We make small moulded and metal components on our own lines for hobby and education suppliers. Their customers build small robot arms, hands and pan heads, and want a metal-geared positioning micro servo of the 9 g class.

1. Travel is 180 degrees, commanded by 0.5 to 2.5 ms pulses at 50 Hz. The output must not be able to turn more than 105 degrees either side of centre.
2. On 4.8 V it gives 0.18 N m at stall and 600 degrees/s unloaded. It lifts 0.4 kg steadily at 15 mm from the axis. Hosts supply 4.8 to 6 V.
3. It fits existing brackets: a 23.3 x 12.7 mm window, two M2 screws 27.8 mm apart, and the output axis 5.3 mm from the window's middle. There is 18 mm of room behind the mounting face and 19 mm in front, arm and screw included.
4. The output takes the arms that customers own: a 21-tooth spline, 4.8 mm over the teeth and 4.3 mm at the root, with an M2 screw. Supply one arm.
5. The lead is at least 230 mm long and ends in a three-way socket for 0.64 mm square pins at 2.54 mm, plus in the middle.
6. Mass is under 15 g without the lead's wire.
7. Unloaded, it settles within 2 degrees of the command.
8. Use is indoors and dry, at 0 to 40 °C.
9. Users replace worn gears at home with ordinary small hand tools.
10. We need 500,000 a year. This is a cheap product, and cost decides between options that both meet this list.
11. Our gear cutting stops at module 0.3. Assembly is by hand, with no adjusting of single units.

**Design reasoning**

The brief fixes the outside almost completely, so I start with what has to turn inside it. The output needs 0.18 N m at stall and 100 rpm free. The steady load is 0.4 x 9.81 x 0.015 = 0.059 N m, a third of stall. At stall, a link in the arm's 15 mm hole sees 0.18 / 0.015 = 12 N. On 6 V both rise by up to a quarter, to about 0.22 N m and 15 N, and the parts must stand that.

The window is 12.7 mm wide, so the body is 12.2 mm. A bought flat-sided brushed motor, 10 mm across, 8 mm over its flats and 12 mm long, leaves about 1 mm of wall beside it. Behind its bridge and lead, on 4.8 V, it gives 1.1 mN m at stall and 26,100 rpm free. Speed allows a ratio of at most 26,100 / 100 = 261. With 65% efficiency through the gears, torque asks for at least 0.18 / (0.0011 x 0.65) = 252. I settle on 260.8 to 1.

**Four meshes on two shafts**

A worm would save stages, but at a typical 35% efficiency it gives only 0.0011 x 260.8 x 0.35 = 0.10 N m. Spur gears it is.

Three meshes would need 6.4 to 1 each. On 6 mm centres that makes a pinion of 12 / 7.4 = 1.62 mm pitch diameter. With seven teeth its root is about 1.3 mm, round a 1.2 mm pin, so less than 0.1 mm of metal is left. Four meshes work: 9:47, 10:38, 8:32 and 7:23, at modules 0.2, 0.25, 0.3 and 0.4.

The wheels are 9.6 to 9.8 mm across, so no shaft can leave the body's long middle plane. The motor stands 6.3 mm to one side of the middle and the output 5.3 mm to the other, with a fixed pin between them at 0.7 mm on the motor's side. Gears 1 and 3 turn on the pin. Gear 2 idles on the position sensor's shaft, under the output gear. The faces grow with the torque, from 1.0 to 2.9 mm, with 0.3 mm between wheels that pass over each other.

Pinions of seven to ten teeth would be undercut, so I shift them out and their wheels in by the same amount. The centres stay standard.

At stall on 4.8 V the last mesh carries 0.18 / 0.0046 = 39 N before friction, and up to a quarter more on 6 V. I estimate its flank pressure at 1,330 MPa on 4.8 V, and 770 MPa at the rated load. That calls for hardened steel. The first two meshes are finer than the maker can cut, and each pinion runs straight down to its wheel, where a hob has no run-out. The output gear's stop lug would block a hob too. So each gear is moulded in one piece from 42CrMo4 powder and sintered, and its bore is reamed afterwards. Gear 1 is lightly loaded and stays soft; the others are hardened. The output gear is also nickel plated, because its spline stands outside the case.

**Reading and stopping the output**

I put the potentiometer on the output axis, so gear play doesn't enter its reading. Its 1.28 mm shaft rises through the deck into the output gear. A round pilot takes side load, and a flat sets the wiper's zero, so nobody has to clock it. The flatted end is slit and splayed to press on the bore both ways.

The output's 4.8 mm journal runs in a 4.9 mm bore in the top cover. On 6 V the link pulls with 15 N, 5 mm above the bearing's middle, and the deck holds the shaft 8 mm below it, so the bearing takes 15 x 13 / 8 = 24 N. Even with the whole tooth load added, about 60 N with friction, that is 84 / (4.8 x 2.25) = 7.8 MPa, where ABS yields at about 40 MPa. Wear of the bore is to be tested. A collar takes a pull on the arm. A push goes through gear 2 into the deck.

A lug on the output gear meets two ribs in the cover at 95 degrees each way. At stall on 6 V a rib sees 220 / 4.0 = 55 N on 1.8 mm², or 30 MPa. That is high for ABS as a daily habit, so the controller holds every command within 90 degrees. At first start it finds the ribs at a quarter of its drive and takes its centre and span from them, which replaces a trimmer.

**A case around one deck**

Fine teeth need their centres within 0.03 mm. A case split along its length would form each shaft seat from two mouldings, and their mismatch would go straight into the meshes. I use three parts stacked along the shafts instead. The middle case has a deck with all three seats, formed by one mould half. Motor and potentiometer go in from below, gears from above. A bottom cover and a top cover with the mounting tabs close it.

Behind the mounting face the stack is 1.2 mm of deck, 12 mm of motor and 2.7 mm for tags, wires and floor: 15.9 mm. All three parts are injection moulded in clear blue ABS. They part at their seams and need no side cores. The top cover's 1.0 mm wall thins to 0.9 mm beside the wheels, which turn in 10.4 mm of room. The grease has to be safe on ABS.

Four 1 x 20 mm screws pass through the lower two parts and form threads in the top cover. I prefer them to snaps because users must reach the gears.

**Electronics and lead**

The 11.2 x 9.5 mm board lies under the potentiometer, on ledges of the bottom cover. The motor draws 0.83 A at stall on 4.8 V and 1.03 A on 6 V; the bridge is good for 4 A. After 2 s of stall the current drops to 35%, which would give 0.18 x 0.35 = 0.063 N m against 0.059 N m for the rated load. That rests on the 65%, so the final share is to be set by trial. Three wires run to the potentiometer, with slack so that the board lifts out. The motor's two wires end in a plug under the board. Soldered there, they would keep users from changing the motor, and with it a worn pinion. Plug and header are 1.6 mm high, in the 4.1 mm between board and floor, and are good for 2 A. They add to the price. The flat three-core lead leaves through a notch, where a ridge squeezes it from 1.2 to 0.9 mm.

I buy the motor with its pinion, its plug and header, the potentiometer, the ground pin, the screws and the lead with its socket. The arm is moulded in PA6, and the label is die cut from PET film.

**Putting it together**

Potentiometer and motor are pushed into the middle case, then the pin into the deck. Gears 1, 2, 3 and the output gear go on in turn, and the top cover goes over them. The soldered board follows, and the motor's plug is pushed on from below. Then come bottom cover and screws, label, arm and arm screw. For new gears the user takes off the arm and the four screws and lifts the top cover. The label joins only the two lower parts and stays on; only a new motor, which goes in from below, needs it slit at their seam. For that the user also takes off the bottom cover, pulls the plug, and pushes the old motor out and the new one in.

**Against the brief**

1. Travel: the stops stand at 95 degrees, inside the 105 allowed, and are worked out for a stall. A run into them at full speed is still to be worked out; if the ribs can't take the rotor's blow, they must be thicker. The 90 degrees each way and the pulse timing rest on the controller's program and are to be tested.
2. Torque and speed: torque is to be tested, and speed falls short. Stall works out at 0.0011 x 260.8 x 0.65 = 0.186 N m, if the gears reach 65%. The 0.4 kg lift needs a third of that, but the motor's heat in a long hold is still unknown. Speed works out at 600 degrees/s with nothing in hand, and the gears' drag will take it below that. Before release I need a motor that runs faster at the same torque.
3. Bracket: met. The body is 22.8 x 12.2 mm, 12.3 mm with the label, and the axis and screw holes match. It takes 15.9 of the 18 mm behind the face and 16.4 of the 19 mm in front, to the top of the arm screw.
4. Spline and arm: met, with 21 teeth, 4.8 mm over them and 4.3 mm at the root, an M2 screw and one arm.
5. Lead and socket: met, at about 265 mm against 230 mm, with three ways at 2.54 mm and plus in the middle.
6. Mass: estimated at 13.4 g, to be weighed.
7. Settling: estimated at 0.8 degrees, to be tested. The free play could make the controller hunt, so its dead band has to allow for that.
8. Environment: met for dry rooms and at 0 °C; nothing is sealed. From 20 °C down to 0 °C the 4.9 mm bore shrinks by about 0.01 mm, against 0.1 mm of play. A long hold at 40 °C heats motor and case further, and is to be tested.
9. Gear replacement: met. The four steel gears need only a small screwdriver. The motor's brass pinion comes with a new motor, which is sold with its wires and plug on and goes in without solder; that takes tweezers and a knife for the label as well.
10. Price: not costed. The volume carries the moulds. Cavities and assembly places for 500,000 a year are still to be planned.
11. Maker's limits: met. The maker cuts no teeth, and no unit is adjusted by hand.

Some weak spots stay open. The arm has about 2.3 degrees of free play, mostly from the plain bearings, and I expect it to sag about 4 degrees under the rated load. Frequent stalls will wear the last mesh. The screw heads leave only 0.2 mm of wall at the ends of the bottom cover; if that doesn't fill in the mould, heads and counterbores must be smaller. The lead's grip needs a pull test. There is no brake, so position is held only while power and pulses last.

design.py (build123d, millimetres) builds the pieces and their assembly, and ends with product, the parts list, where each made piece names the folder of its shop programs. Its other words: bodies: what moves as one, the first standing still; joins: how the copies of a body hold; joints: a tree, each at 0 in the pose drawn; couples: gears, screws, belts and cables; cables: drawn only; order: each copy with the way it comes from, and how far; show: about six seconds of the product at work; stands: false if it is held, hung or bolted down; mounted: what a wall, door or bench holds; yearly: how many are made in a year; spec: the ratings, loads, sizes and flows of such a product; drives: what moves each axis; tools: tool points with their payload. Part 1 of 2:

FILE: design.py
"""Micro servo of the 9 g class: metal gears, 180 degrees of travel.

The servo's own frame: origin in the middle of the bottom face, Z toward the output,
X along the case toward the lead."""

import math
from collections import namedtuple

from build123d import *


# Case
LENGTH, WIDTH, CORNER_R = 22.8, 12.2, 0.6
WALL, FLOOR_T, COVER_WALL, TURRET_WALL = 1.2, 1.0, 1.0, 0.9  # the top cover is thinner, for the wheels
DRAFT, LIP_DRAFT = 0.5, 10
LOWER_SEAM = 4.5  # bottom cover to middle case
DECK = 15.9  # middle case to top cover, and the tabs' underside
SHOULDER = 22.5
TURRET_TOP = 26.7
TURRET_D, LOBE_D = 12.0, 6.2
EDGE_R, BOTTOM_EDGE_R, SEAM_R, INNER_R = 0.3, 0.15, 0.1, 0.25
LEAD_IN = 0.15
FIT = 0.05  # play at the lips and between stacked gears
END_FLOAT = 0.1  # more of it over each stack of gears
SLACK = 0.2  # endwise room for what the case parts trap between them, so that the seams always close
GRIP = 0.04  # interference a side where motor and potentiometer are pushed into the case
RUN = 0.01  # play a side in the motor's bearings, at its nose and in the gears' reamed bores
KNURL_TEETH, KNURL_GRIP, KNURL_RELIEF = 10, 0.08, 0.06  # a straight knurl's crests are that much over its hole, its roots under
ROOM_L, ROOM_W = LENGTH - 2 * WALL, WIDTH - 2 * WALL
UNDER_DECK = DECK - WALL
ROOF = TURRET_TOP - COVER_WALL
GATE_WELL_D, GATE_WELL_DEPTH, GATE_D, GATE_TAPER = 2.2, 0.3, 1.0, 0.1

# Mounting tabs: the micro servo pattern, two holes 27.8 apart for M2 screws
TABS_L, TAB_T, TAB_CORNER_R = 32.3, 2.2, 0.9
TAB_HOLE_PITCH, TAB_HOLE_D, TAB_SLOT_W, TAB_RING_D = 27.8, 2.1, 1.2, 3.8
TAB_RIM, TAB_POCKET_DEPTH = 0.9, 1.1
EJECTOR_D, EJECTOR_Y, EJECTOR_H = 1.5, 3.5, 0.1

# Case screws
SCREW_GRID = (20.3, 9.3, 2, 2)
SCREW_D, SCREW_PITCH = 1.0, 0.25
SCREW_L, SCREW_THREAD_L, TIP_ROOM = 20, 6, 0.7
SCREW_HEAD_D, SCREW_HEAD_H = 1.85, 0.7
COUNTERBORE_D, CLEARANCE_D, PILOT_D, BOSS_D = 2.0, 1.1, 0.8, 3.3
PILOT_END = SCREW_HEAD_H + SCREW_L + TIP_ROOM

# Gear train: 20 degree involute spur gears, 260.8 to 1
# A pinion is shifted out and its wheel in by as much. The pinion's addendum leaves a land on its tips; the wheel's is long,
# and ends short of the pinion's base circle. Contact ratios 1.40, 1.50, 1.31 and 1.29; over 1.05 with the centres 0.07 too far apart
# The last two wheels carry the load on slender teeth, so their roots are rounded
Stage = namedtuple("Stage", "module pinion wheel shift pinion_addendum wheel_addendum face wheel_fillet")
STAGES = [
    Stage(0.2, 9, 47, 0.6, 0.85, 1.15, 1.0, 0),
    Stage(0.25, 10, 38, 0.75, 0.8, 1.35, 1.3, 0),
    Stage(0.3, 8, 32, 0.95, 0.65, 1.35, 1.7, 0.18),
    Stage(0.4, 7, 23, 0.9, 0.65, 1.35, 2.9, 0.24),  # flanks: 770 MPa at the rated torque, 1330 at stall
]
PRESSURE_ANGLE, TIP_CLEARANCE = 20, 0.2  # the clearance in modules
BACKLASH = 0.015  # off the thickness of each tooth: 0.5 degrees at the output, and about 1.8 more from the bearings
GEAR_GAP = 0.3  # between wheels that pass over each other

# Shafts along the case. The fine teeth need their centres within 0.03, so one mould half forms all three seats
OUTPUT_X = 5.3
PIN_X = OUTPUT_X - STAGES[3].module * (STAGES[3].pinion + STAGES[3].wheel) / 2
MOTOR_X = PIN_X - STAGES[0].module * (STAGES[0].pinion + STAGES[0].wheel) / 2

# Undersides of wheels 1, 2, 3 and of the output gear
WHEEL_Z = [DECK + GEAR_GAP + sum(s.face + GEAR_GAP for s in STAGES[:k]) for k in range(4)]
OUTPUT_Z = WHEEL_Z[3]
GEAR_TOP = OUTPUT_Z + STAGES[3].face + END_FLOAT
GEAR_H = {1: WHEEL_Z[2] - FIT - WHEEL_Z[0], 2: OUTPUT_Z - FIT - WHEEL_Z[1], 3: GEAR_TOP - WHEEL_Z[2]}
GEAR_ROOM_D = 10.4

# The gears' bores are reamed H7; gear pin and potentiometer shaft are ground to e7
GEAR_BORE = {1: 1.2, 2: 1.3, 3: 1.2}

# Gear pin, snug in two blind holes
PIN_D = GEAR_BORE[1] - 2 * RUN
PIN_L, PIN_Z, PIN_BOSS_D = 12, 13.7, 3.0

# Motor: a flat-sided can of the 10 x 8 x 12 size, bought with its pinion on
MOTOR_D, MOTOR_FLATS, MOTOR_L, MOTOR_CAP_L = 10, 8, 12, 1.5
MOTOR_NOSE_D, MOTOR_NOSE_H, MOTOR_TAIL_D, MOTOR_TAIL_H = 4, 0.7, 3, 0.5
MOTOR_SHAFT_D, MOTOR_CAN_R = 1.0, 0.4
MOTOR_TAG_Y, TAG_W, TAG_T, TAG_L = 3.6, 1.0, 0.2, 1.4
MOTOR_PINION_L, MOTOR_PINION_BORE = 2.0, 0.95
MOTOR_END = UNDER_DECK - MOTOR_L
CRADLE_T, CRADLE_DEPTH = 1.2, 6

# Potentiometer
POT_D, POT_FLAT, POT_H, POT_RIM, POT_FLOOR = 9.5, 4.3, 3.5, 0.8, 1.5
POT_SHAFT_D = GEAR_BORE[2] - 2 * RUN
POT_PLAY, POT_FLOAT, POT_SEAT_L = 0.04, 0.15, 3.0  # its shaft's play a side and each way endwise: the case's bearings and thrust faces meet first
POT_TAG_X, POT_TAG_PITCH, WIPER_T = -3.2, 1.7, 0.4
POT_Z = UNDER_DECK - POT_H
IDLER_BOSS_D, DECK_BORE = 4.0, 1.35  # the deck is the output's lower bearing, and runs as moulded

# The shaft's end in the output gear: a round pilot for the side load, then a flat that clocks the wiper to the stop lug.
# The end is slit and splayed both ways: its flat and its back press on the bore against each other, so the wiper has no lost motion
SHAFT_PILOT_L, SHAFT_END_L, SHAFT_END_D, SHAFT_STEP_ROOM = 1.8, 2.4, 1.15, 0.7
SHAFT_FLAT, SHAFT_SPLAY, SHAFT_LEAF_T, SHAFT_SLIT_W = 0.3, 0.05, 0.3, 0.2

# Output: the 21-tooth 4.8 micro servo spline with an M2 horn screw
SPLINE_D, SPLINE_ROOT_D, SPLINE_TEETH = 4.8, 4.3, 21
SPLINE_TOP, SPLINE_L = 29.9, 3.0
JOURNAL_D, BEARING_BORE, BEARING_BOSS_D = SPLINE_D, 4.9, 6.8  # the plated journal runs in the bore as moulded
COLLAR_D, COLLAR_H = 6.0, 0.2
BEARING_Z = OUTPUT_Z + STAGES[3].face + COLLAR_H + END_FLOAT
HORN_SCREW_D, HORN_SCREW_PITCH, HORN_SCREW_L, HORN_SCREW_HEAD_D, HORN_SCREW_HEAD_H = 2, 0.4, 4, 4.0, 1.6
TAP_DEPTH, TAP_RUN_OUT = 3.8, 0.6
OUTPUT_BORE, OUTPUT_PILOT_L, OUTPUT_KEY_D = GEAR_BORE[2], SHAFT_PILOT_L + SHAFT_STEP_ROOM, SHAFT_END_D + FIT

# Travel and stops
TRAVEL, OVERTRAVEL = 90, 5
LUG_W, LUG_R, LUG_H, LUG_GAP = 2.6, 4.7, 1.5, 0.15
STOP_RIB_T, STOP_GAP = 1.6, 0.2

# Single-arm horn, lying along the case at mid-travel
HORN_HUB_D, HORN_TIP_D, HORN_ROOT_W, HORN_ARM_T = 7.0, 3.6, 5.4, 1.6
HORN_SOCKET_L, HORN_WEB, HORN_RECESS_D, HORN_RECESS_H = 2.7, 0.8, 4.6, 0.9
HORN_GRIP, HORN_LEAD_IN, HORN_BORE = 0.03, 0.4, 2.2  # the socket is that much under the spline: a thumb's push fit
HORN_REACH, HORN_HOLES, HORN_HOLE_PITCH, HORN_HOLE_D = 15, 5, 2.2, 1.0

# Control board and its seat
BOARD_T, BOARD_W, BOARD_NOTCH_D = 0.8, 9.5, 3.6
LIP_H, LIP_T, LIP_L = 0.6, 0.7, 2.4
BOARD_Z = LOWER_SEAM + LIP_H
BOARD_X0, BOARD_X1, BOARD_STOP_X = -1.15, 10.05, -1.25
LEDGE_L, LEDGE_X, HOLD_DOWN_X = 1.4, (-0.55, 7.6), (-0.75, 8.0)
END_LEDGE_L, SIDE_LIP_X = 0.9, 6.8

# Label, without its print
LABEL_L, LABEL_H, LABEL_T, LABEL_R, LABEL_Z = 17.4, 12.3, 0.1, 0.5, 9.6

# Lead and socket: a JR servo socket, three ways at 2.54 for 0.64 square pins
CORE_D, LEAD_NOTCH_W, LEAD_NOTCH_H = 1.2, 3.8, 1.25
RIDGE_W, RIDGE_H = 0.8, 0.35  # squeezes the lead by a quarter
LEAD_Z = LOWER_SEAM - LEAD_NOTCH_H / 2
MOTOR_WIRE_D, POT_WIRE_D, SOLDER_H = 0.8, 0.6, 0.2
SOCKET_L, SOCKET_W, SOCKET_T, SOCKET_PITCH = 14, 7.9, 2.6, 2.54
SOCKET_BAND_L, SOCKET_BAND, SOCKET_KEY = 5, 0.2, 0.4
SOCKET_MOUTH, SOCKET_FUNNEL, SOCKET_FRONT = 1.0, 0.3, 1.0
SOCKET_CELL, LATCH_L, CRIMP_Z = 1.8, 1.0, 5
CONTACT_L, CONTACT_BOX, CONTACT_BOX_L, CONTACT_NECK_L, CONTACT_T = 11, 1.7, 5, 2, 0.2

# Wire pads and the motor's plug on the board
LEAD_PADS = [(8.65, y) for y in (1.6, 0, -1.6)]  # ground, plus, signal; toward the cover
MOTOR_PLUG_X, MOTOR_PLUG_L, MOTOR_PLUG_W, MOTOR_PLUG_H, MOTOR_PLUG_PITCH = 2.0, 4.5, 5.0, 1.6, 1.2  # with its header; toward the cover
POT_PADS = [(8.9, y) for y in (POT_TAG_PITCH, 0, -POT_TAG_PITCH)]  # toward the potentiometer

STAND_HEIGHT = SPLINE_TOP + HORN_WEB + HORN_SCREW_HEAD_H
STAND = Pos(0, 0, STAND_HEIGHT) * Rot(180, 0, 0)

COIL = [
    (14.4, -0.6, 27.6, -0.2, -1.1, 0.4), (16.6, -2.3, 25.1, 0.2, -0.9, 0.7), (17.6, -4.9, 21.4, 0.2, -0.9, 0.7),
    (18, -8.8, 16.6, 0.1, -0.9, 0.8), (18.4, -13.9, 12.1, 0.3, -0.6, 1), (19.7, -18.8, 8.7, 0.9, -0.2, 0.8),
    (21.6, -23.2, 5.9, 1, 0.1, 0.6), (21.3, -28.6, 6, 0.9, -0.1, 0.8), (18.6, -32.1, 8.7, 1, -0.6, 0.3),
    (16.8, -31.9, 14.6, 0.7, -0.9, 0.4), (17, -28.2, 18.9, 0.9, -0.5, 0.7), (19, -22.8, 19.2, 1, -0.3, 0.6),
    (22.1, -19, 14.3, 1.1, -0.3, 0.4), (23.5, -20.7, 7, 1.1, -0.5, 0.3), (22.7, -24.6, 3.4, 1.1, -0.3, 0.2),
    (21.1, -29.6, 3.9, 1.1, -0.4, 0.1), (18.3, -33.7, 8.7, 1, -0.6, 0.3), (16, -33.7, 16.1, 0.9, -0.7, 0.3),
    (16.7, -30, 22.4, 0.9, -0.7, 0.4), (19.1, -24.8, 25.1, 1.1, -0.5, 0.2), (21.8, -18.9, 24, 1.1, -0.5, -0.1),
    (22.6, -14.2, 17.1, 1, -0.5, -0.2), (20.8, -13.4, 8.7, 1, -0.5, -0.4), (18.3, -17.6, 3.5, 1.2, 0, -0.1),
    (19.5, -22.9, 1, 1.1, 0.3, 0.3), (19.8, -28.2, 1.3, 1, -0.3, -0.6), (17.8, -33.7, 4.4, -0.4, -0.8, -0.8),
    (15.3, -35.8, 11.4, -1.2, 0, -0.2), (14.4, -34.3, 19.3, -1.1, 0.4, -0.2), (14.5, -29.3, 24.1, -1, 0.3, -0.5),
    (16, -22.7, 23.9, -1, 0.1, -0.6), (19, -17.6, 19.9, -1, 0.2, -0.6), (22.7, -15.8, 13.2, -0.7, 1, -0.2),
    (23.9, -18.9, 5, 0.8, 0.7, -0.5), (23.6, -24.5, 1.6, 1.1, -0.3, -0.3), (21.6, -29.8, 1.6, 0.7, -0.4, -0.9),
    (19.3, -35.1, 3.8, -0.4, -0.5, -1), (15, -37.5, 7.9, -0.8, 0.2, -0.9), (11.9, -34.8, 10.8, -0.2, 0.5, -1.1),
    (12.3, -31.5, 12, 0, 0.2, -1.2), (15, -29.4, 12.3, 0, 0.2, -1.7),
]
SOCKET_AT, SOCKET_TURN = (19.4, -30.1, 12.7), (53, 59, -52)

# The motor wires pass between motor and bottom cover and rise to their plug
MOTOR_WIRES = [[(-3.6, side * 2.2, 1.6), (-1.2, side * 1.1, 2.4)] for side in (-1, 1)]

# The potentiometer's wires have slack, so that the board lifts out to be soldered
POT_WIRES = [
    [(3.0, 1.1, 9.4), (4.6, -3.1, 8.2), (7.5, -3.8, 8.6), (9.7, -0.1, 7.9)],
    [(2.1, 2.1, 8.7), (3.5, 4.0, 8.5), (8.2, 2.3, 10.5), (8.9, 0.1, 8.6)],
    [(0.7, 1.7, 8.5), (2.1, 3.7, 7.5), (7.6, 2.5, 9.1), (8.2, -0.2, 8.4)],
]

BASED = (Align.CENTER, Align.CENTER, Align.MIN)
HUNG = (Align.CENTER, Align.CENTER, Align.MAX)


def upward(z):
    return Plane.XY.offset(z)


def downward(z):
    return Plane((0, 0, z), x_dir=(1, 0, 0), z_dir=(0, 0, -1))


def lean(height):
    """What a drafted wall gives way over that height."""
    return height * math.tan(math.radians(DRAFT))


def polar(radius, angle):
    return radius * math.cos(angle), radius * math.sin(angle)


def tooth_flank(module, teeth, shift, root_d, tip_d):
    """One involute flank from its foot to the tip, as (radius, angle from the tooth's middle)."""
    alpha, pitch_r = math.radians(PRESSURE_ANGLE), module * teeth / 2
    base_r = pitch_r * math.cos(alpha)
    thickness = module * (math.pi / 2 + 2 * shift * math.tan(alpha)) - BACKLASH
    start = thickness / (2 * pitch_r) + math.tan(alpha) - alpha
    first, last = (math.sqrt(max((d / 2 / base_r) ** 2 - 1, 0)) for d in (root_d, tip_d))
    rolls = [math.sqrt(first**2 + (last**2 - first**2) * k / 4) for k in range(5)]
    return [(base_r * math.hypot(1, t), start - t + math.atan(t)) for t in rolls]


def toothed(module, teeth, shift, tip_d, mate_addendum, root_fillet=0):
    """A gear's outline, with a tooth on +X."""
    root_d = module * (teeth + 2 * (shift - mate_addendum - TIP_CLEARANCE))
    flank, pitch = tooth_flank(module, teeth, shift, root_d, tip_d), math.tau / teeth
    foot_r, foot = flank[0]
    spread = math.asin(root_fillet / (root_d / 2 + root_fillet))
    blend_r, toe = (root_d / 2 + root_fillet) * math.cos(spread), foot + spread
    with BuildLine() as tooth:
        for side in (-1, 1):
            Spline(*[polar(r, side * a) for r, a in flank])
            if foot_r > blend_r + 1e-4:
                Line(polar(blend_r, side * foot), polar(foot_r, side * foot))
            if root_fillet:
                RadiusArc(polar(blend_r, side * foot), polar(root_d / 2, side * toe), side * root_fillet)
        ThreePointArc(*[polar(tip_d / 2, k * flank[-1][1]) for k in (-1, 0, 1)])
        ThreePointArc(*[polar(root_d / 2, a) for a in (toe, pitch / 2, pitch - toe)])
    outline = Face(Wire([edge.rotate(Axis.Z, 360 * k / teeth) for k in range(teeth) for edge in tooth.edges()]))
    return outline if outline.normal_at().Z > 0 else -outline


def pinion_diameter(stage):
    return stage.module * (stage.pinion + 2 * (stage.shift + stage.pinion_addendum))


def wheel_diameter(stage):
    return stage.module * (stage.wheel + 2 * (stage.wheel_addendum - stage.shift))


def pinion_teeth(stage):
    return toothed(stage.module, stage.pinion, stage.shift, pinion_diameter(stage), stage.wheel_addendum)


def wheel_teeth(stage):
    return toothed(stage.module, stage.wheel, -stage.shift, wheel_diameter(stage), stage.pinion_addendum, stage.wheel_fillet)


def serration(teeth, root_d, crest_d):
    """Flat crests and roots, a fifth of the pitch wide."""
    pitch = math.tau / teeth
    corners = ((root_d, -0.4), (crest_d, -0.1), (crest_d, 0.1), (root_d, 0.4))
    with BuildSketch() as outline:
        Polygon(*[polar(d / 2, (k + f) * pitch) for k in range(teeth) for d, f in corners], align=None)
    return outline.sketch


def spline_teeth(under=0.0):
    return serration(SPLINE_TEETH, SPLINE_ROOT_D - under, SPLINE_D - under)


def flatted(d, flat):
    """A circle with a flat on +X, that far from its middle."""
    with BuildSketch() as outline:
        Circle(d / 2)
        with Locations((flat, 0)):
            Rectangle(d, d, align=(Align.MIN, Align.CENTER), mode=Mode.SUBTRACT)
    return outline.sketch


def build_knurl(hole_d, length):
    """A shaft's knurled end for that hole, with a pilot."""
    root_d = hole_d - KNURL_RELIEF
    with BuildPart() as knurl:
        extrude(serration(KNURL_TEETH, root_d, hole_d + KNURL_GRIP), amount=length)
        with Locations((0, 0, length)):
            Cone(root_d / 2 - RUN, root_d / 2 - LEAD_IN, 2 * LEAD_IN, align=BASED)
    return knurl.part


def motor_outline(play=0.0):
    with BuildSketch() as outline:
        Circle(MOTOR_D / 2 + play)
        Rectangle(MOTOR_FLATS + 2 * play, 2 * MOTOR_D, mode=Mode.INTERSECT)
    return outline.sketch


def pot_outline(play=0.0):
    """Round, with a flat that keys the housing."""
    with BuildSketch() as outline:
        Circle(POT_D / 2 + play)
        with Locations((-POT_FLAT - play, 0)):
            Rectangle(POT_D, POT_D, align=(Align.MAX, Align.CENTER), mode=Mode.SUBTRACT)
    return outline.sketch


def case_room(wall=WALL):
    """The inside of all three case parts, between four screw bosses."""
    with BuildSketch() as room:
        Rectangle(LENGTH - 2 * wall, WIDTH - 2 * wall)
        with GridLocations(*SCREW_GRID):
            Circle(BOSS_D / 2, mode=Mode.SUBTRACT)
    return room.sketch


def turret_outline(inset=0.0):
    """Round over the output gear, with a lobe over the gear pin."""
    with BuildSketch() as outline:
        with Locations((OUTPUT_X, 0)):
            Circle(TURRET_D / 2 - inset)
        with Locations((PIN_X, 0)):
            Circle(LOBE_D / 2 - inset)
            Rectangle(OUTPUT_X - PIN_X, LOBE_D - 2 * inset, align=(Align.MIN, Align.CENTER))
    return outline.sketch


def make_bottom_cover():
    with BuildPart() as cover:
        with BuildSketch(downward(LOWER_SEAM)):
            RectangleRounded(LENGTH, WIDTH, CORNER_R)
        extrude(amount=LOWER_SEAM, taper=DRAFT)
        fillet(cover.edges().group_by(Axis.Z)[0], BOTTOM_EDGE_R)
        with BuildPart(mode=Mode.SUBTRACT) as hollow:
            with BuildSketch(downward(LOWER_SEAM)):
                add(case_room())
            extrude(amount=LOWER_SEAM - FLOOR_T, taper=DRAFT)
            fillet(hollow.edges().group_by(Axis.Z)[0], INNER_R)

        # Steps in two bosses back up the motor's end cap
        with BuildSketch(downward(LOWER_SEAM)):
            with Locations((MOTOR_X, 0)):
                add(motor_outline(FIT))
        extrude(amount=LOWER_SEAM - MOTOR_END + SLACK, taper=DRAFT, mode=Mode.SUBTRACT)

        # Ledges carry the board and enter the middle case as locating lips
        for top, reach in ((BOARD_Z, -FIT), (LOWER_SEAM, WALL / 2)):
            with BuildSketch(upward(FLOOR_T)):
                with Locations(*[(x, side * (ROOM_W - LIP_T + reach) / 2) for x in LEDGE_X for side in (-1, 1)]):
                    Rectangle(LEDGE_L, LIP_T + reach)
                with Locations(*[((ROOM_L - LIP_T + reach) / 2, side * (LEAD_NOTCH_W + END_LEDGE_L + 2 * FIT) / 2) for side in (-1, 1)]):
                    Rectangle(LIP_T + reach, END_LEDGE_L)
            extrude(amount=top - FLOOR_T, taper=DRAFT)

        # Notch for the lead, with a ridge that pinches it against the middle case as strain relief
        with Locations((LENGTH / 2, 0, LOWER_SEAM)):
            Box(3 * WALL, LEAD_NOTCH_W, LEAD_NOTCH_H, align=HUNG, mode=Mode.SUBTRACT)
        with BuildSketch(Plane.XZ):
            with Locations(((LENGTH - WALL) / 2, LOWER_SEAM - LEAD_NOTCH_H)):
                Trapezoid(RIDGE_W, RIDGE_H, 60, align=(Align.CENTER, Align.MIN))
        extrude(amount=LEAD_NOTCH_W / 2, both=True)

        # Gate well, with the stub of the sprue
        with Locations((0, 0, FLOOR_T)):
            Cone(GATE_WELL_D / 2 + 2 * GATE_WELL_DEPTH, GATE_WELL_D / 2, GATE_WELL_DEPTH, align=BASED)
        Cone(GATE_WELL_D / 2, GATE_WELL_D / 2 - GATE_TAPER, GATE_WELL_DEPTH, align=BASED, mode=Mode.SUBTRACT)
        Cone(GATE_D / 2, (GATE_D + GATE_TAPER) / 2, GATE_WELL_DEPTH, align=BASED)

        with GridLocations(*SCREW_GRID):
            Cylinder(COUNTERBORE_D / 2, SCREW_HEAD_H, align=BASED, mode=Mode.SUBTRACT)
            Cone(CLEARANCE_D / 2, CLEARANCE_D / 2 + lean(LOWER_SEAM), LOWER_SEAM, align=BASED, mode=Mode.SUBTRACT)
    return cover.part


def make_middle_case():
    depth = UNDER_DECK - LOWER_SEAM
    cradle_x = MOTOR_X + MOTOR_FLATS / 2 + CRADLE_T / 2 - GRIP
    with BuildPart() as case:
        with BuildSketch(upward(LOWER_SEAM)):
            RectangleRounded(LENGTH, WIDTH, CORNER_R)
        extrude(amount=DECK - LOWER_SEAM, taper=DRAFT)
        fillet(case.edges().group_by(Axis.Z)[-1], SEAM_R)
        with BuildSketch(upward(LOWER_SEAM)):
            add(case_room())
        extrude(amount=depth, taper=DRAFT, mode=Mode.SUBTRACT)

        # Motor pocket: it narrows to a push fit at the deck, where the nose is piloted
        with BuildSketch(upward(LOWER_SEAM)):
            with Locations((MOTOR_X, 0)):
                add(motor_outline(lean(depth) - GRIP))
        extrude(amount=depth, taper=DRAFT, mode=Mode.SUBTRACT)
        with BuildSketch(downward(UNDER_DECK)):
            with Locations((cradle_x, 0)):
                Rectangle(CRADLE_T, ROOM_W + WALL)
        extrude(amount=CRADLE_DEPTH, taper=DRAFT)

        # Ribs stop the board endwise and hold it down on the cover's ledges
        with BuildSketch(downward(UNDER_DECK)):
            with Locations(*[(BOARD_STOP_X - CRADLE_T / 2, side * ROOM_W / 2) for side in (-1, 1)]):
                Rectangle(CRADLE_T, 2 * LIP_T)
        extrude(amount=depth, taper=DRAFT)
        with BuildSketch(downward(UNDER_DECK)):
            with Locations(*[(x, side * ROOM_W / 2) for x in HOLD_DOWN_X for side in (-1, 1)]):
                Rectangle(LEDGE_L, 2 * LIP_T)
        extrude(amount=UNDER_DECK - BOARD_Z - BOARD_T - SLACK, taper=DRAFT)

        # Keyed seat of the potentiometer, without draft so that it grips over its whole depth
        with BuildSketch(downward(UNDER_DECK)):
            with Locations((OUTPUT_X, 0)):
                add(pot_outline(CRADLE_T))
                Rectangle(ROOM_L / 2 - OUTPUT_X + WALL / 2, ROOM_W + WALL, align=(Align.MIN, Align.CENTER))
            Rectangle(ROOM_L, ROOM_W, mode=Mode.INTERSECT)
        extrude(amount=POT_SEAT_L, taper=DRAFT)
        with BuildSketch(upward(UNDER_DECK - POT_SEAT_L)):
            with Locations((OUTPUT_X, 0)):
                add(pot_outline(-GRIP))
        extrude(amount=POT_SEAT_L, mode=Mode.SUBTRACT)

        # Boss of the gear pin, and the thrust bosses of gears 1 and 2
        with BuildSketch(downward(UNDER_DECK)):
            with Locations((PIN_X, 0)):
                Circle(PIN_BOSS_D / 2)
        extrude(amount=UNDER_DECK - PIN_Z + WALL, taper=DRAFT)
        with Locations((PIN_X, 0, DECK)):
            Cylinder(PIN_BOSS_D / 2, GEAR_GAP - FIT, align=BASED)
        with BuildSketch(upward(DECK)):
            with Locations((OUTPUT_X, 0)):
                Circle(IDLER_BOSS_D / 2)
            with Locations((PIN_X, 0)):
                Circle((wheel_diameter(STAGES[0]) + GEAR_GAP) / 2, mode=Mode.SUBTRACT)
        extrude(amount=WHEEL_Z[1] - FIT - DECK, taper=DRAFT)

        # Lips locate the top cover
        with BuildSketch(upward(DECK)):
            with GridLocations(2 * SIDE_LIP_X, WIDTH - 2 * (COVER_WALL + FIT) - LIP_T, 2, 2):
                Rectangle(LIP_L, LIP_T)
            with GridLocations(LENGTH - 2 * (COVER_WALL + FIT) - LIP_T, 0, 2, 1):
                Rectangle(LIP_T, 2 * LIP_L)
        extrude(amount=LIP_H, taper=LIP_DRAFT)

        with Locations((PIN_X, 0, WHEEL_Z[0] - FIT)):
            CounterSinkHole(PIN_D / 2, PIN_D / 2 + LEAD_IN, WHEEL_Z[0] - FIT - PIN_Z, 90)
        with Locations(downward(UNDER_DECK)):
            with Locations((MOTOR_X, 0)):
                CounterSinkHole(MOTOR_NOSE_D / 2 + RUN, MOTOR_NOSE_D / 2 + LEAD_IN, 2 * WALL, 90)
            with Locations((OUTPUT_X, 0)):
                CounterSinkHole(DECK_BORE / 2, DECK_BORE / 2 + 2 * LEAD_IN, 4 * WALL, 90)

        with Locations(downward(DECK)):
            with GridLocations(*SCREW_GRID):
                Cone(CLEARANCE_D / 2, CLEARANCE_D / 2 + lean(DECK - LOWER_SEAM), DECK - LOWER_SEAM, align=BASED, mode=Mode.SUBTRACT)
    return case.part


def make_top_cover():
    ceiling = SHOULDER - WALL
    pocket_l = (TABS_L - LENGTH) / 2 - TAB_RIM
    with BuildPart() as cover:
        with BuildSketch(upward(DECK)):
            RectangleRounded(LENGTH, WIDTH, CORNER_R)
        extrude(amount=SHOULDER - DECK, taper=DRAFT)
        fillet(cover.edges().group_by(Axis.Z)[-1], EDGE_R)

        # Turret
        with BuildSketch(upward(ceiling)):
            add(turret_outline())
        extrude(amount=TURRET_TOP - ceiling, taper=DRAFT)
        fillet(cover.edges().group_by(Axis.Z)[-1], EDGE_R)

        # Slotted tabs, pocketed from below round the screw's ring
        with BuildSketch(upward(DECK)):
            RectangleRounded(TABS_L, WIDTH, TAB_CORNER_R)
        extrude(amount=TAB_T, taper=DRAFT)
        with BuildSketch(upward(DECK)):
            with GridLocations(LENGTH + pocket_l, 0, 2, 1):
                RectangleRounded(pocket_l, WIDTH - 2 * TAB_RIM, EDGE_R)
            with GridLocations(TAB_HOLE_PITCH, 0, 2, 1):
                Circle(TAB_RING_D / 2, mode=Mode.SUBTRACT)
            with GridLocations(TABS_L, 0, 2, 1):
                Rectangle(TABS_L - TAB_HOLE_PITCH, TAB_SLOT_W + 2 * TAB_RIM, mode=Mode.SUBTRACT)
        extrude(amount=TAB_POCKET_DEPTH, taper=4 * DRAFT, mode=Mode.SUBTRACT)
        with Locations((0, 0, DECK + TAB_POCKET_DEPTH)):
            with GridLocations(LENGTH + pocket_l, 2 * EJECTOR_Y, 2, 2):
                Cylinder(EJECTOR_D / 2, EJECTOR_H, align=HUNG)
        with BuildSketch(downward(DECK + TAB_T)):
            with GridLocations(TAB_HOLE_PITCH, 0, 2, 1):
                Circle(TAB_HOLE_D / 2 + lean(TAB_T))
            with GridLocations(TABS_L, 0, 2, 1):
                Rectangle(TABS_L - TAB_HOLE_PITCH, TAB_SLOT_W)
        extrude(amount=TAB_T, taper=DRAFT, mode=Mode.SUBTRACT)

        # Gear chamber, eased beside the wheels
        with BuildPart(mode=Mode.SUBTRACT) as chamber:
            with BuildSketch(upward(DECK)):
                add(case_room(COVER_WALL))
                with Locations((PIN_X, 0), (OUTPUT_X, 0)):
                    Circle(GEAR_ROOM_D / 2)
            extrude(amount=ceiling - DECK, taper=DRAFT)
            fillet(chamber.edges().group_by(Axis.Z)[-1], INNER_R)
            with BuildSketch(upward(ceiling - WALL)):
                add(turret_outline(TURRET_WALL - lean(WALL)))
            extrude(amount=ROOF - ceiling + WALL, taper=DRAFT)
            fillet(chamber.edges().group_by(Axis.Z)[-1], INNER_R)

        # Output bearing, stop ribs and the gear pin's upper seat
        with BuildSketch(downward(ROOF)):
            with Locations((OUTPUT_X, 0)):
                Circle(BEARING_BOSS_D / 2)
        extrude(amount=ROOF - BEARING_Z, taper=DRAFT)
        with BuildSketch(downward(ROOF)):
            for side in (-1, 1):
                with Locations(Pos(OUTPUT_X, 0) * Rot(0, 0, side * (TRAVEL + OVERTRAVEL))):
                    with Locations((STOP_RIB_T, side * (LUG_W + STOP_RIB_T) / 2)):
                        Rectangle(TURRET_D, STOP_RIB_T, align=(Align.MIN, Align.CENTER))
            with Locations((OUTPUT_X, 0)):
                Circle((TURRET_D - COVER_WALL) / 2, mode=Mode.INTERSECT)
                Circle(COLLAR_D / 2 + END_FLOAT, mode=Mode.SUBTRACT)
        extrude(amount=ROOF - OUTPUT_Z - STAGES[3].face - STOP_GAP, taper=DRAFT)
        with BuildSketch(downward(ROOF)):
            with Locations((PIN_X, 0)):
                Circle(PIN_BOSS_D / 2)
                Rectangle(CRADLE_T, LOBE_D - COVER_WALL)
        extrude(amount=ROOF - GEAR_TOP - END_FLOAT, taper=DRAFT)
        with Locations(downward(BEARING_Z)):
            with Locations((OUTPUT_X, 0)):
                CounterSinkHole(BEARING_BORE / 2, BEARING_BORE / 2 + LEAD_IN, TURRET_TOP - BEARING_Z, 90)
        with Locations(downward(GEAR_TOP + END_FLOAT)):
            with Locations((PIN_X, 0)):
                CounterSinkHole(PIN_D / 2, PIN_D / 2 + LEAD_IN, PIN_Z + PIN_L + SLACK - GEAR_TOP - END_FLOAT, 90)

        with Locations(downward(DECK)):
            with GridLocations(*SCREW_GRID):
                CounterSinkHole(PILOT_D / 2, CLEARANCE_D / 2, PILOT_END - DECK, 60)
    return cover.part


def make_label():
    with BuildPart() as label:
        with BuildSketch():
            RectangleRounded(LABEL_L, LABEL_H, LABEL_R)
        extrude(amount=LABEL_T)
    return label.part


def make_motor_pinion():
    with BuildPart() as pinion:
        extrude(pinion_teeth(STAGES[0]), amount=MOTOR_PINION_L)
        Hole(MOTOR_PINION_BORE / 2)
    return pinion.part


def build_compound_gear(n):
    """The wheel of one stage with the pinion of the next. The teeth are too fine to hob, so both are moulded in one from steel powder"""
    with BuildPart() as gear:
        extrude(wheel_teeth(STAGES[n - 1]), amount=STAGES[n - 1].face)
        extrude(pinion_teeth(STAGES[n]), amount=GEAR_H[n])
        with Locations(downward(0)):
            CounterSinkHole(GEAR_BORE[n] / 2, GEAR_BORE[n] / 2 + LEAD_IN, GEAR_H[n], 90)
    return gear.part


def make_first_gear():
    return build_compound_gear(1)


def make_second_gear():
    return build_compound_gear(2)


def make_third_gear():
    return build_compound_gear(3)


def make_output_gear():
    face, top = STAGES[3].face, SPLINE_TOP - OUTPUT_Z
    with BuildPart() as gear:
        extrude(wheel_teeth(STAGES[3]), amount=face)

        # Stop lug: it fills two tooth gaps that never mesh, and rises beside the turret's bearing
        with BuildSketch():
            Rectangle(LUG_R, LUG_W, align=(Align.MIN, Align.CENTER))
        extrude(amount=face + LUG_H)
        with Locations((0, 0, face)):
            Cylinder(BEARING_BOSS_D / 2 + LUG_GAP, LUG_H, align=BASED, mode=Mode.SUBTRACT)

        # The collar takes a pull on the horn to the turret; a push goes through the second gear to the deck
        Cylinder(COLLAR_D / 2, face + COLLAR_H, align=BASED)

        # Journal and spline, with a lead-in for the horn
        Cylinder(JOURNAL_D / 2, top - SPLINE_L, align=BASED)
        with BuildSketch(upward(top)):
            add(spline_teeth())
        extrude(amount=-SPLINE_L)
        with BuildSketch(Plane.XZ):
            Polygon((SPLINE_D / 2 - 2 * LEAD_IN, top), (SPLINE_D / 2 + LEAD_IN, top), (SPLINE_D / 2 + LEAD_IN, top - 3 * LEAD_IN), align=None)
        revolve(axis=Axis.Z, mode=Mode.SUBTRACT)

        # Tapped for the horn screw
        with Locations((0, 0, top)):
            Hole(HORN_SCREW_D / 2, TAP_DEPTH)
            Hole((HORN_SCREW_D - HORN_SCREW_PITCH) / 2, TAP_DEPTH + TAP_RUN_OUT)

        # It slides onto the potentiometer's shaft one way only, with the flat toward the lug
        with Locations(downward(0)):
            CounterSinkHole(OUTPUT_BORE / 2, OUTPUT_BORE / 2 + LEAD_IN, OUTPUT_PILOT_L, 90)
        with BuildSketch(upward(OUTPUT_PILOT_L)):
            add(flatted(OUTPUT_KEY_D, SHAFT_FLAT))
        extrude(amount=top - OUTPUT_PILOT_L - TAP_DEPTH, mode=Mode.SUBTRACT)
    return gear.part


def make_horn():
    """Its origin is the floor of the splined socket."""
    top = HORN_WEB + HORN_RECESS_H
    with BuildPart() as horn:
        with BuildSketch(upward(top - HORN_ARM_T)):
            Circle(HORN_HUB_D / 2)
            Polygon((0, HORN_ROOT_W / 2), (-HORN_REACH, HORN_TIP_D / 2), (-HORN_REACH, -HORN_TIP_D / 2), (0, -HORN_ROOT_W / 2), align=None)
            with Locations((-HORN_REACH, 0)):
                Circle(HORN_TIP_D / 2)
        extrude(amount=HORN_ARM_T, taper=2 * DRAFT)
        with BuildSketch(downward(top - HORN_ARM_T)):
            Circle(HORN_HUB_D / 2)
        extrude(amount=top - HORN_ARM_T + HORN_SOCKET_L, taper=2 * DRAFT)
        extrude(spline_teeth(HORN_GRIP), amount=HORN_SOCKET_L, dir=(0, 0, -1), mode=Mode.SUBTRACT)
        with Locations((0, 0, -HORN_SOCKET_L)):
            Cone(SPLINE_ROOT_D / 2 + HORN_LEAD_IN, SPLINE_ROOT_D / 2 - HORN_LEAD_IN, 2 * HORN_LEAD_IN, align=BASED, mode=Mode.SUBTRACT)
        with Locations((0, 0, top)):
            CounterBoreHole(HORN_BORE / 2, HORN_RECESS_D / 2, HORN_RECESS_H, top)
            with Locations(*[(k * HORN_HOLE_PITCH - HORN_REACH, 0) for k in range(HORN_HOLES)]):
                Hole(HORN_HOLE_D / 2, HORN_ARM_T)
    return horn.part


def make_control_board():
    with BuildPart() as board:
        with BuildSketch():
            with Locations((BOARD_X0, 0)):
                Rectangle(BOARD_X1 - BOARD_X0, BOARD_W, align=(Align.MIN, Align.CENTER))
            with GridLocations(*SCREW_GRID):
                Circle(BOARD_NOTCH_D / 2, mode=Mode.SUBTRACT)
        extrude(amount=BOARD_T)
    return board.part


def make_motor_plug():
    """One block with its header, hung from the board. The wires enter at the lower X."""
    with BuildPart() as plug:
        Box(MOTOR_PLUG_L, MOTOR_PLUG_W, MOTOR_PLUG_H, align=(Align.MIN, Align.CENTER, Align.MAX))
    return plug.part


def make_motor_can():
    """The motor's origin is the middle of its front face. It is solid where magnets, armature and brushes lie"""
    with BuildPart() as can:
        extrude(motor_outline(), amount=MOTOR_CAP_L - MOTOR_L)
        fillet(can.edges().group_by(Axis.Z)[-1], MOTOR_CAN_R)
        Cylinder(MOTOR_NOSE_D / 2, MOTOR_NOSE_H, align=BASED)
        chamfer(can.edges().group_by(Axis.Z)[-1], LEAD_IN)
        Hole(MOTOR_SHAFT_D / 2 + RUN)
    return can.part


def make_motor_end_cap():
    with BuildPart() as cap:
        with BuildSketch(upward(-MOTOR_L)):
            add(motor_outline())
        extrude(amount=MOTOR_CAP_L)
        with Locations((0, 0, -MOTOR_L)):
            Cylinder(MOTOR_TAIL_D / 2, MOTOR_TAIL_H, align=HUNG)
            Cylinder(MOTOR_SHAFT_D / 2 + RUN, MOTOR_CAP_L, align=BASED, mode=Mode.SUBTRACT)
    return cap.part


def make_motor_shaft():
    with BuildPart() as shaft:
        with Locations((0, 0, WALL)):
            Cylinder(MOTOR_SHAFT_D / 2, WALL + MOTOR_L - FIT, align=HUNG)
            add(build_knurl(MOTOR_PINION_BORE, MOTOR_PINION_L))
    return shaft.part


def make_solder_tag():
    with BuildPart() as tag:
        Box(TAG_T, TAG_W, TAG_L, align=HUNG)
        fillet(tag.edges().filter_by(Axis.X).group_by(Axis.Z)[0], TAG_W / 3)
    return tag.part


def make_pot_housing():
    """The potentiometer's origin is the middle of its back."""
    with BuildPart() as housing:
        extrude(pot_outline(), amount=POT_H)
        chamfer(housing.edges().group_by(Axis.Z)[-1], 2 * LEAD_IN)
        with Locations((0, 0, POT_H)):
            CounterBoreHole(POT_SHAFT_D / 2 + POT_PLAY, POT_FLAT - POT_RIM, POT_H - POT_FLOOR, POT_H)
    return housing.part


def make_pot_shaft():
    plain_l, wiper_z = OUTPUT_Z + SHAFT_PILOT_L - POT_Z, POT_FLOOR + POT_FLOAT
    with BuildPart() as shaft:
        Cylinder(POT_SHAFT_D / 2, plain_l, align=BASED)

        # Flatted and slit end, with a lead-in; its back leans out one way and its flat the other
        for height, splay in ((0, 0), (SHAFT_END_L, SHAFT_SPLAY)):
            with BuildSketch(upward(plain_l + height)):
                with Locations((-splay, 0)):
                    Circle(SHAFT_END_D / 2)
        loft()
        with BuildSketch(Plane.XZ):
            with Locations((SHAFT_FLAT, plain_l)):
                Polygon((-SHAFT_SPLAY, 0), (SHAFT_END_D, 0), (SHAFT_END_D, SHAFT_END_L), (SHAFT_SPLAY, SHAFT_END_L), align=None)
        extrude(amount=SHAFT_END_D, both=True, mode=Mode.SUBTRACT)
        chamfer(shaft.edges().group_by(Axis.Z)[-1], LEAD_IN)
        with Locations((SHAFT_FLAT - SHAFT_LEAF_T - SHAFT_SLIT_W / 2, 0, plain_l)):
            Box(SHAFT_SLIT_W, 2 * SHAFT_END_D, SHAFT_END_L, align=BASED, mode=Mode.SUBTRACT)

        # Wiper on its hub, and the riveted retainer behind the housing. The wiper's spring fingers are left off
        with BuildSketch(upward(wiper_z)):
            Circle(POT_SHAFT_D)
            Rectangle(POT_FLAT - 1.5 * POT_RIM, POT_SHAFT_D, align=(Align.MIN, Align.CENTER))
        extrude(amount=WIPER_T)
        Cylinder(POT_SHAFT_D / 2, POT_FLOAT, align=HUNG)
        with Locations((0, 0, -POT_FLOAT)):
            Cylinder(POT_SHAFT_D, WIPER_T, align=HUNG)
    return shaft.part


def make_gear_pin():
    with BuildPart() as pin:
        Cylinder(PIN_D / 2, PIN_L, align=BASED)
        chamfer(pin.edges().filter_by(GeomType.CIRCLE), PIN_D / 10)
    return pin.part


def build_screw(d, length, head_d, head_h):
    """Pan head with a cross recess."""
    with BuildPart() as screw:
        Cylinder(d / 2, length, align=HUNG)
        chamfer(screw.edges().group_by(Axis.Z)[0], d / 8)
        Cylinder(head_d / 2, head_h, align=BASED)
        fillet(screw.edges().group_by(Axis.Z)[-1], head_h / 2)
        for plane in (Plane.XZ, Plane.YZ):
            with BuildSketch(plane):
                Polygon((-0.35 * head_d, head_h), (-0.1 * head_d, head_h / 4), (0.1 * head_d, head_h / 4), (0.35 * head_d, head_h), align=None)
            extrude(amount=0.08 * head_d, both=True, mode=Mode.SUBTRACT)
    return screw.part


def make_case_screw():
    return build_screw(SCREW_D, SCREW_L, SCREW_HEAD_D, SCREW_HEAD_H)


def make_horn_screw():
    return build_screw(HORN_SCREW_D, HORN_SCREW_L, HORN_SCREW_HEAD_D, HORN_SCREW_HEAD_H)


def make_socket_housing():
    """The lead enters at the origin; the mouths face +Z."""
    ways = (SOCKET_PITCH, 0, 3, 1)
    with BuildPart() as housing:
        Box(SOCKET_W, SOCKET_T, SOCKET_L, align=BASED)
        chamfer(housing.edges().filter_by(Axis.Z).group_by(Axis.Y)[0], SOCKET_KEY)
        with Locations((0, -SOCKET_BAND / 2)):
            Box(SOCKET_W + SOCKET_BAND, SOCKET_T + SOCKET_BAND, SOCKET_BAND_L, align=BASED)
        with GridLocations(*ways):
            Box(SOCKET_CELL, SOCKET_CELL, SOCKET_L - SOCKET_FRONT, align=BASED, mode=Mode.SUBTRACT)
            Box(SOCKET_MOUTH, SOCKET_MOUTH, SOCKET_L, align=BASED, mode=Mode.SUBTRACT)
        with BuildSketch(downward(SOCKET_L)):
            with GridLocations(*ways):
                Rectangle(SOCKET_MOUTH + 2 * SOCKET_FUNNEL, SOCKET_MOUTH + 2 * SOCKET_FUNNEL)
        extrude(amount=SOCKET_FUNNEL, taper=45, mode=Mode.SUBTRACT)

        # A window over each contact, and the latch behind its box
        box_end = SOCKET_L - SOCKET_FRONT - CONTACT_BOX_L
        with Locations((0, SOCKET_T / 2, box_end)):
            with GridLocations(*ways):
                Box(SOCKET_CELL, SOCKET_T - SOCKET_CELL, CONTACT_BOX_L / 2, align=BASED, mode=Mode.SUBTRACT)
        with Locations((0, SOCKET_CELL / 2, box_end - FIT)):
            with GridLocations(*ways):
                Box(SOCKET_MOUTH, 2 * SOCKET_KEY, LATCH_L, align=HUNG)
    return housing.part


def make_socket_contact():
    """A box for the pin, an open neck, and the barrel that is crimped on the core. The box has no spring leaf"""
    inside = CONTACT_BOX - 2 * CONTACT_T
    with BuildPart() as contact:
        with BuildSketch():
            RectangleRounded(CONTACT_BOX, CONTACT_BOX, 1.5 * CONTACT_T)
            Rectangle(inside, inside, mode=Mode.SUBTRACT)
        extrude(amount=CONTACT_L)
        with Locations((0, CONTACT_BOX / 2, CONTACT_L - CONTACT_BOX_L)):
            Box(CONTACT_BOX, CONTACT_BOX, CONTACT_NECK_L, align=HUNG, mode=Mode.SUBTRACT)
    return contact.part


def left_in_mesh(angle, right_teeth, left_teeth):
    """How the gear at the lower X stands when its mate stands at that angle."""
    return (180 + 180 / right_teeth - angle) * right_teeth / left_teeth


def right_in_mesh(angle, left_teeth, right_teeth):
    return 180 + 180 / right_teeth - angle * left_teeth / right_teeth

THIRD_TURN = left_in_mesh(0, STAGES[3].wheel, STAGES[3].pinion)
SECOND_TURN = right_in_mesh(THIRD_TURN, STAGES[2].wheel, STAGES[2].pinion)
FIRST_TURN = left_in_mesh(SECOND_TURN, STAGES[1].wheel, STAGES[1].pinion)
MOTOR_TURN = left_in_mesh(FIRST_TURN, STAGES[0].wheel, STAGES[0].pinion)

AT_HORN = STAND * Pos(OUTPUT_X, 0, SPLINE_TOP)
AT_MOTOR = STAND * Pos(MOTOR_X, 0, UNDER_DECK)
AT_POT = STAND * Pos(OUTPUT_X, 0, POT_Z)
AT_LABEL = STAND * Pos(0, WIDTH / 2 - lean(LABEL_Z - LOWER_SEAM), LABEL_Z) * Rot(DRAFT - 90, 0, 0)
AT_SOCKET = Location(SOCKET_AT, SOCKET_TURN)

if __name__ == "__main__":
    tag, case_screw, contact = make_solder_tag(), make_case_screw(), make_socket_contact()
    assembly = Compound(children=[
        STAND * make_middle_case(),  # Middle case-1
        STAND * make_top_cover(),  # Top cover-1
        STAND * make_bottom_cover(),  # Bottom cover-1
        *[STAND * at * Pos(0, 0, SCREW_HEAD_H) * Rot(180, 0, 0) * case_screw for at in GridLocations(*SCREW_GRID)],  # Case screw
        AT_LABEL * make_label(),  # Label-1
        AT_MOTOR * make_motor_can(),  # Motor can-1
        AT_MOTOR * make_motor_end_cap(),  # Motor end cap-1
        *[AT_MOTOR * Pos(0, side * MOTOR_TAG_Y, -MOTOR_L) * tag for side in (-1, 1)],  # Motor tag
        AT_MOTOR * make_motor_shaft(),  # Motor shaft-1
        AT_MOTOR * Pos(0, 0, WALL) * Rot(0, 0, MOTOR_TURN) * make_motor_pinion(),  # Motor pinion-1
        STAND * Pos(PIN_X, 0, PIN_Z) * make_gear_pin(),  # Gear pin-1
        STAND * Pos(PIN_X, 0, WHEEL_Z[0]) * Rot(0, 0, FIRST_TURN) * make_first_gear(),  # First gear-1
        STAND * Pos(OUTPUT_X, 0, WHEEL_Z[1]) * Rot(0, 0, SECOND_TURN) * make_second_gear(),  # Second gear-1
        STAND * Pos(PIN_X, 0, WHEEL_Z[2]) * Rot(0, 0, THIRD_TURN) * make_third_gear(),  # Third gear-1
        STAND * Pos(OUTPUT_X, 0, OUTPUT_Z) * make_output_gear(),  # Output gear-1
        AT_HORN * make_horn(),  # Horn-1
        AT_HORN * Pos(0, 0, HORN_WEB) * make_horn_screw(),  # Horn screw-1
        AT_POT * make_pot_housing(),  # Potentiometer housing-1
        *[AT_POT * Pos(POT_TAG_X, y, 0) * tag for _, y in POT_PADS],  # Potentiometer tag
        AT_POT * make_pot_shaft(),  # Potentiometer shaft-1
        STAND * Pos(0, 0, BOARD_Z) * make_control_board(),  # Control board-1
        STAND * Pos(MOTOR_PLUG_X, 0, BOARD_Z) * make_motor_plug(),  # Motor plug-1
        AT_SOCKET * make_socket_housing(),  # Socket housing-1
        *[AT_SOCKET * Pos(k * SOCKET_PITCH, 0, SOCKET_L - SOCKET_FRONT - CONTACT_L) * contact for k in (-1, 0, 1)],  # Socket contact
    ])

BLUE = "clear #0a30d8 plastic"
CASE_RESIN = "ABS"  # a clear grade, tinted blue
GEAR_STEEL = "alloy steel 42CrMo4"  # teeth and bores run in a grease that is safe on ABS
MOTOR = "brushed DC motor 10 x 8 x 12, 4.8 to 6 V, 28000 rpm and 0.9 A at stall on 4.8 V, with brass pinion of 9 teeth, module 0.2"
POT = "servo potentiometer 9.5 mm, 5k linear, 210 deg, 1.3 e7 shaft of hardened steel with a flatted, slit end"
SOCKET = "JR servo socket, 3 ways, 2.54 mm, with crimp contacts, 3 A"
STALL_TORQUE = 0.18
HORN_TIP = [OUTPUT_X - HORN_REACH, 0, HORN_SCREW_HEAD_H]
CASE_SCREWS = [f"Case screw-{k}" for k in range(1, 5)]
UP, DOWN, ALONG = [0, 0, 1], [0, 0, -1], [1, 0, 0]


def shaft_at(x):
    return {"type": "hinge", "on": "case", "at": [x, 0, STAND_HEIGHT - DECK], "axis": DOWN}


def mesh(follows, drive, n, pinion, wheel):
    return {"follows": follows, "drive": drive, "ratio": -STAGES[n].wheel / STAGES[n].pinion, "between": [pinion, wheel]}


def wire(d, finish, points, first, last):
    """A cable on a smooth curve through the points, which it enters and leaves in the given directions."""
    curve = Edge.make_spline(points, [Vector(first).normalized(), Vector(last).normalized()], scale=False)
    spans = max(round(curve.length / (2.5 * d)), 4)
    return {"d": d, "finish": finish, "through": [["case", list(curve @ (k / spans)), list(curve % (k / spans))] for k in range(spans + 1)]}


def placed(frame, *point):
    return (frame * Pos(*point)).position


def lead_core(k, finish):
    """From its pad through the notch and round the coil into its contact; k is 1, 0 or -1 across the lead."""
    into_socket = AT_SOCKET.z_axis.direction
    pad = placed(STAND, *LEAD_PADS[1 - k], BOARD_Z - SOLDER_H - CORE_D / 2)
    notch = placed(STAND, LENGTH / 2, k * CORE_D, LEAD_Z)
    coil = [Vector(row[:3]) + k * Vector(row[3:]) for row in COIL]
    mouth, crimp = (placed(AT_SOCKET, k * SOCKET_PITCH, 0, z) for z in (0, CRIMP_Z))
    cable = wire(CORE_D, finish, [notch, *coil, mouth], ALONG, into_socket)
    off_pad = 2 * (notch - pad).normalized() - Vector(ALONG)
    cable["through"] = [["case", list(pad), list(off_pad)], *cable["through"], ["case", list(crimp), list(into_socket)]]
    return cable


def motor_wire(side, way):
    tag = (MOTOR_X + TAG_T / 2, side * MOTOR_TAG_Y, MOTOR_END - TAG_L + MOTOR_WIRE_D / 4)
    plug = (MOTOR_PLUG_X, side * MOTOR_PLUG_PITCH / 2, BOARD_Z - MOTOR_PLUG_H / 2)
    points = [placed(STAND, *p) for p in (tag, *way, plug)]
    return wire(MOTOR_WIRE_D, "white plastic", points, (1, side * 0.6, 0), ALONG)


def pot_wire(way, pad):
    tag = (OUTPUT_X + POT_TAG_X + TAG_T / 2, pad[1], POT_Z - TAG_L + POT_WIRE_D / 2)
    points = [placed(STAND, *p) for p in (tag, *way, (*pad, BOARD_Z + BOARD_T + POT_WIRE_D / 2))]
    return wire(POT_WIRE_D, "red plastic", points, points[1] - points[0], points[-1] - points[-2])


product = {
    "name": "Micro servo, 9 g class, metal gears",
    "yearly": 500000,
    "pieces": {
        "Top cover": {"folder": "top_cover", "material": CASE_RESIN, "finish": BLUE},
        "Middle case": {"folder": "middle_case", "material": CASE_RESIN, "finish": BLUE},
        "Bottom cover": {"folder": "bottom_cover", "material": CASE_RESIN, "finish": BLUE},
        "Label": {"folder": "label", "material": "PET", "finish": "#26252b plastic"},
        "First gear": {"folder": "first_gear", "material": GEAR_STEEL, "finish": "steel"},
        "Second gear": {"folder": "second_gear", "material": GEAR_STEEL, "finish": "steel"},
        "Third gear": {"folder": "third_gear", "material": GEAR_STEEL, "finish": "steel"},
        "Output gear": {"folder": "output_gear", "material": GEAR_STEEL, "finish": "nickel"},
        "Horn": {"folder": "horn", "material": "PA6", "finish": "white plastic"},
        "Control board": {"folder": "control_board", "material": "FR4", "finish": "green"},
        "Case screw": {"bought": "thread-forming screw for plastics 1 x 20, cross-recessed pan head, nickel plated", "material": "steel", "finish": "nickel", "grams": 0.13,
                       "threads": [{"male": True, "d": SCREW_D, "pitch": -SCREW_PITCH, "from": [0, 0, SCREW_THREAD_L - SCREW_L], "to": [0, 0, -SCREW_L]}]},
        "Horn screw": {"bought": "ISO7045 M2x4"},  # with a nylon locking patch on its thread
        "Gear pin": {"bought": "hardened pin 1.2 e7 x 12, ground", "material": "hardened steel", "finish": "steel", "grams": 0.11},
        "Motor can": {"bought": MOTOR, "material": "steel", "finish": "nickel", "grams": 2.9},
        "Motor end cap": {"bought": MOTOR, "material": "PA6", "finish": "black plastic", "grams": 0.2},
        "Motor tag": {"bought": MOTOR, "material": "brass", "finish": "tin"},
        "Motor shaft": {"bought": MOTOR, "material": "hardened steel", "finish": "steel", "grams": 0.09},
        "Motor pinion": {"bought": MOTOR, "material": "brass", "finish": "brass"},
        "Motor plug": {"bought": "two-way plug with board header, 1.2 mm pitch, 2 A, 1.6 mm high when mated, pushed on square to the board", "material": "PA6", "finish": "black plastic", "grams": 0.04},
        "Potentiometer housing": {"bought": POT, "material": "PBT", "finish": "black plastic", "grams": 0.25},
        "Potentiometer tag": {"bought": POT, "material": "brass", "finish": "tin"},
        "Potentiometer shaft": {"bought": POT, "material": "hardened steel", "finish": "steel", "grams": 0.17},
        "Socket housing": {"bought": SOCKET, "material": "PA6", "finish": "black plastic", "grams": 0.19},
        "Socket contact": {"bought": SOCKET, "material": "phosphor bronze", "finish": "tin", "grams": 0.07},
    },
    "bodies": {
        "case": ["Middle case-1"],
        "output": ["Output gear-1", "Horn-1", "Horn screw-1", "Potentiometer shaft-1"],
        "third gear": ["Third gear-1"],
        "second gear": ["Second gear-1"],
        "first gear": ["First gear-1"],
        "rotor": ["Motor shaft-1", "Motor pinion-1"],
    },
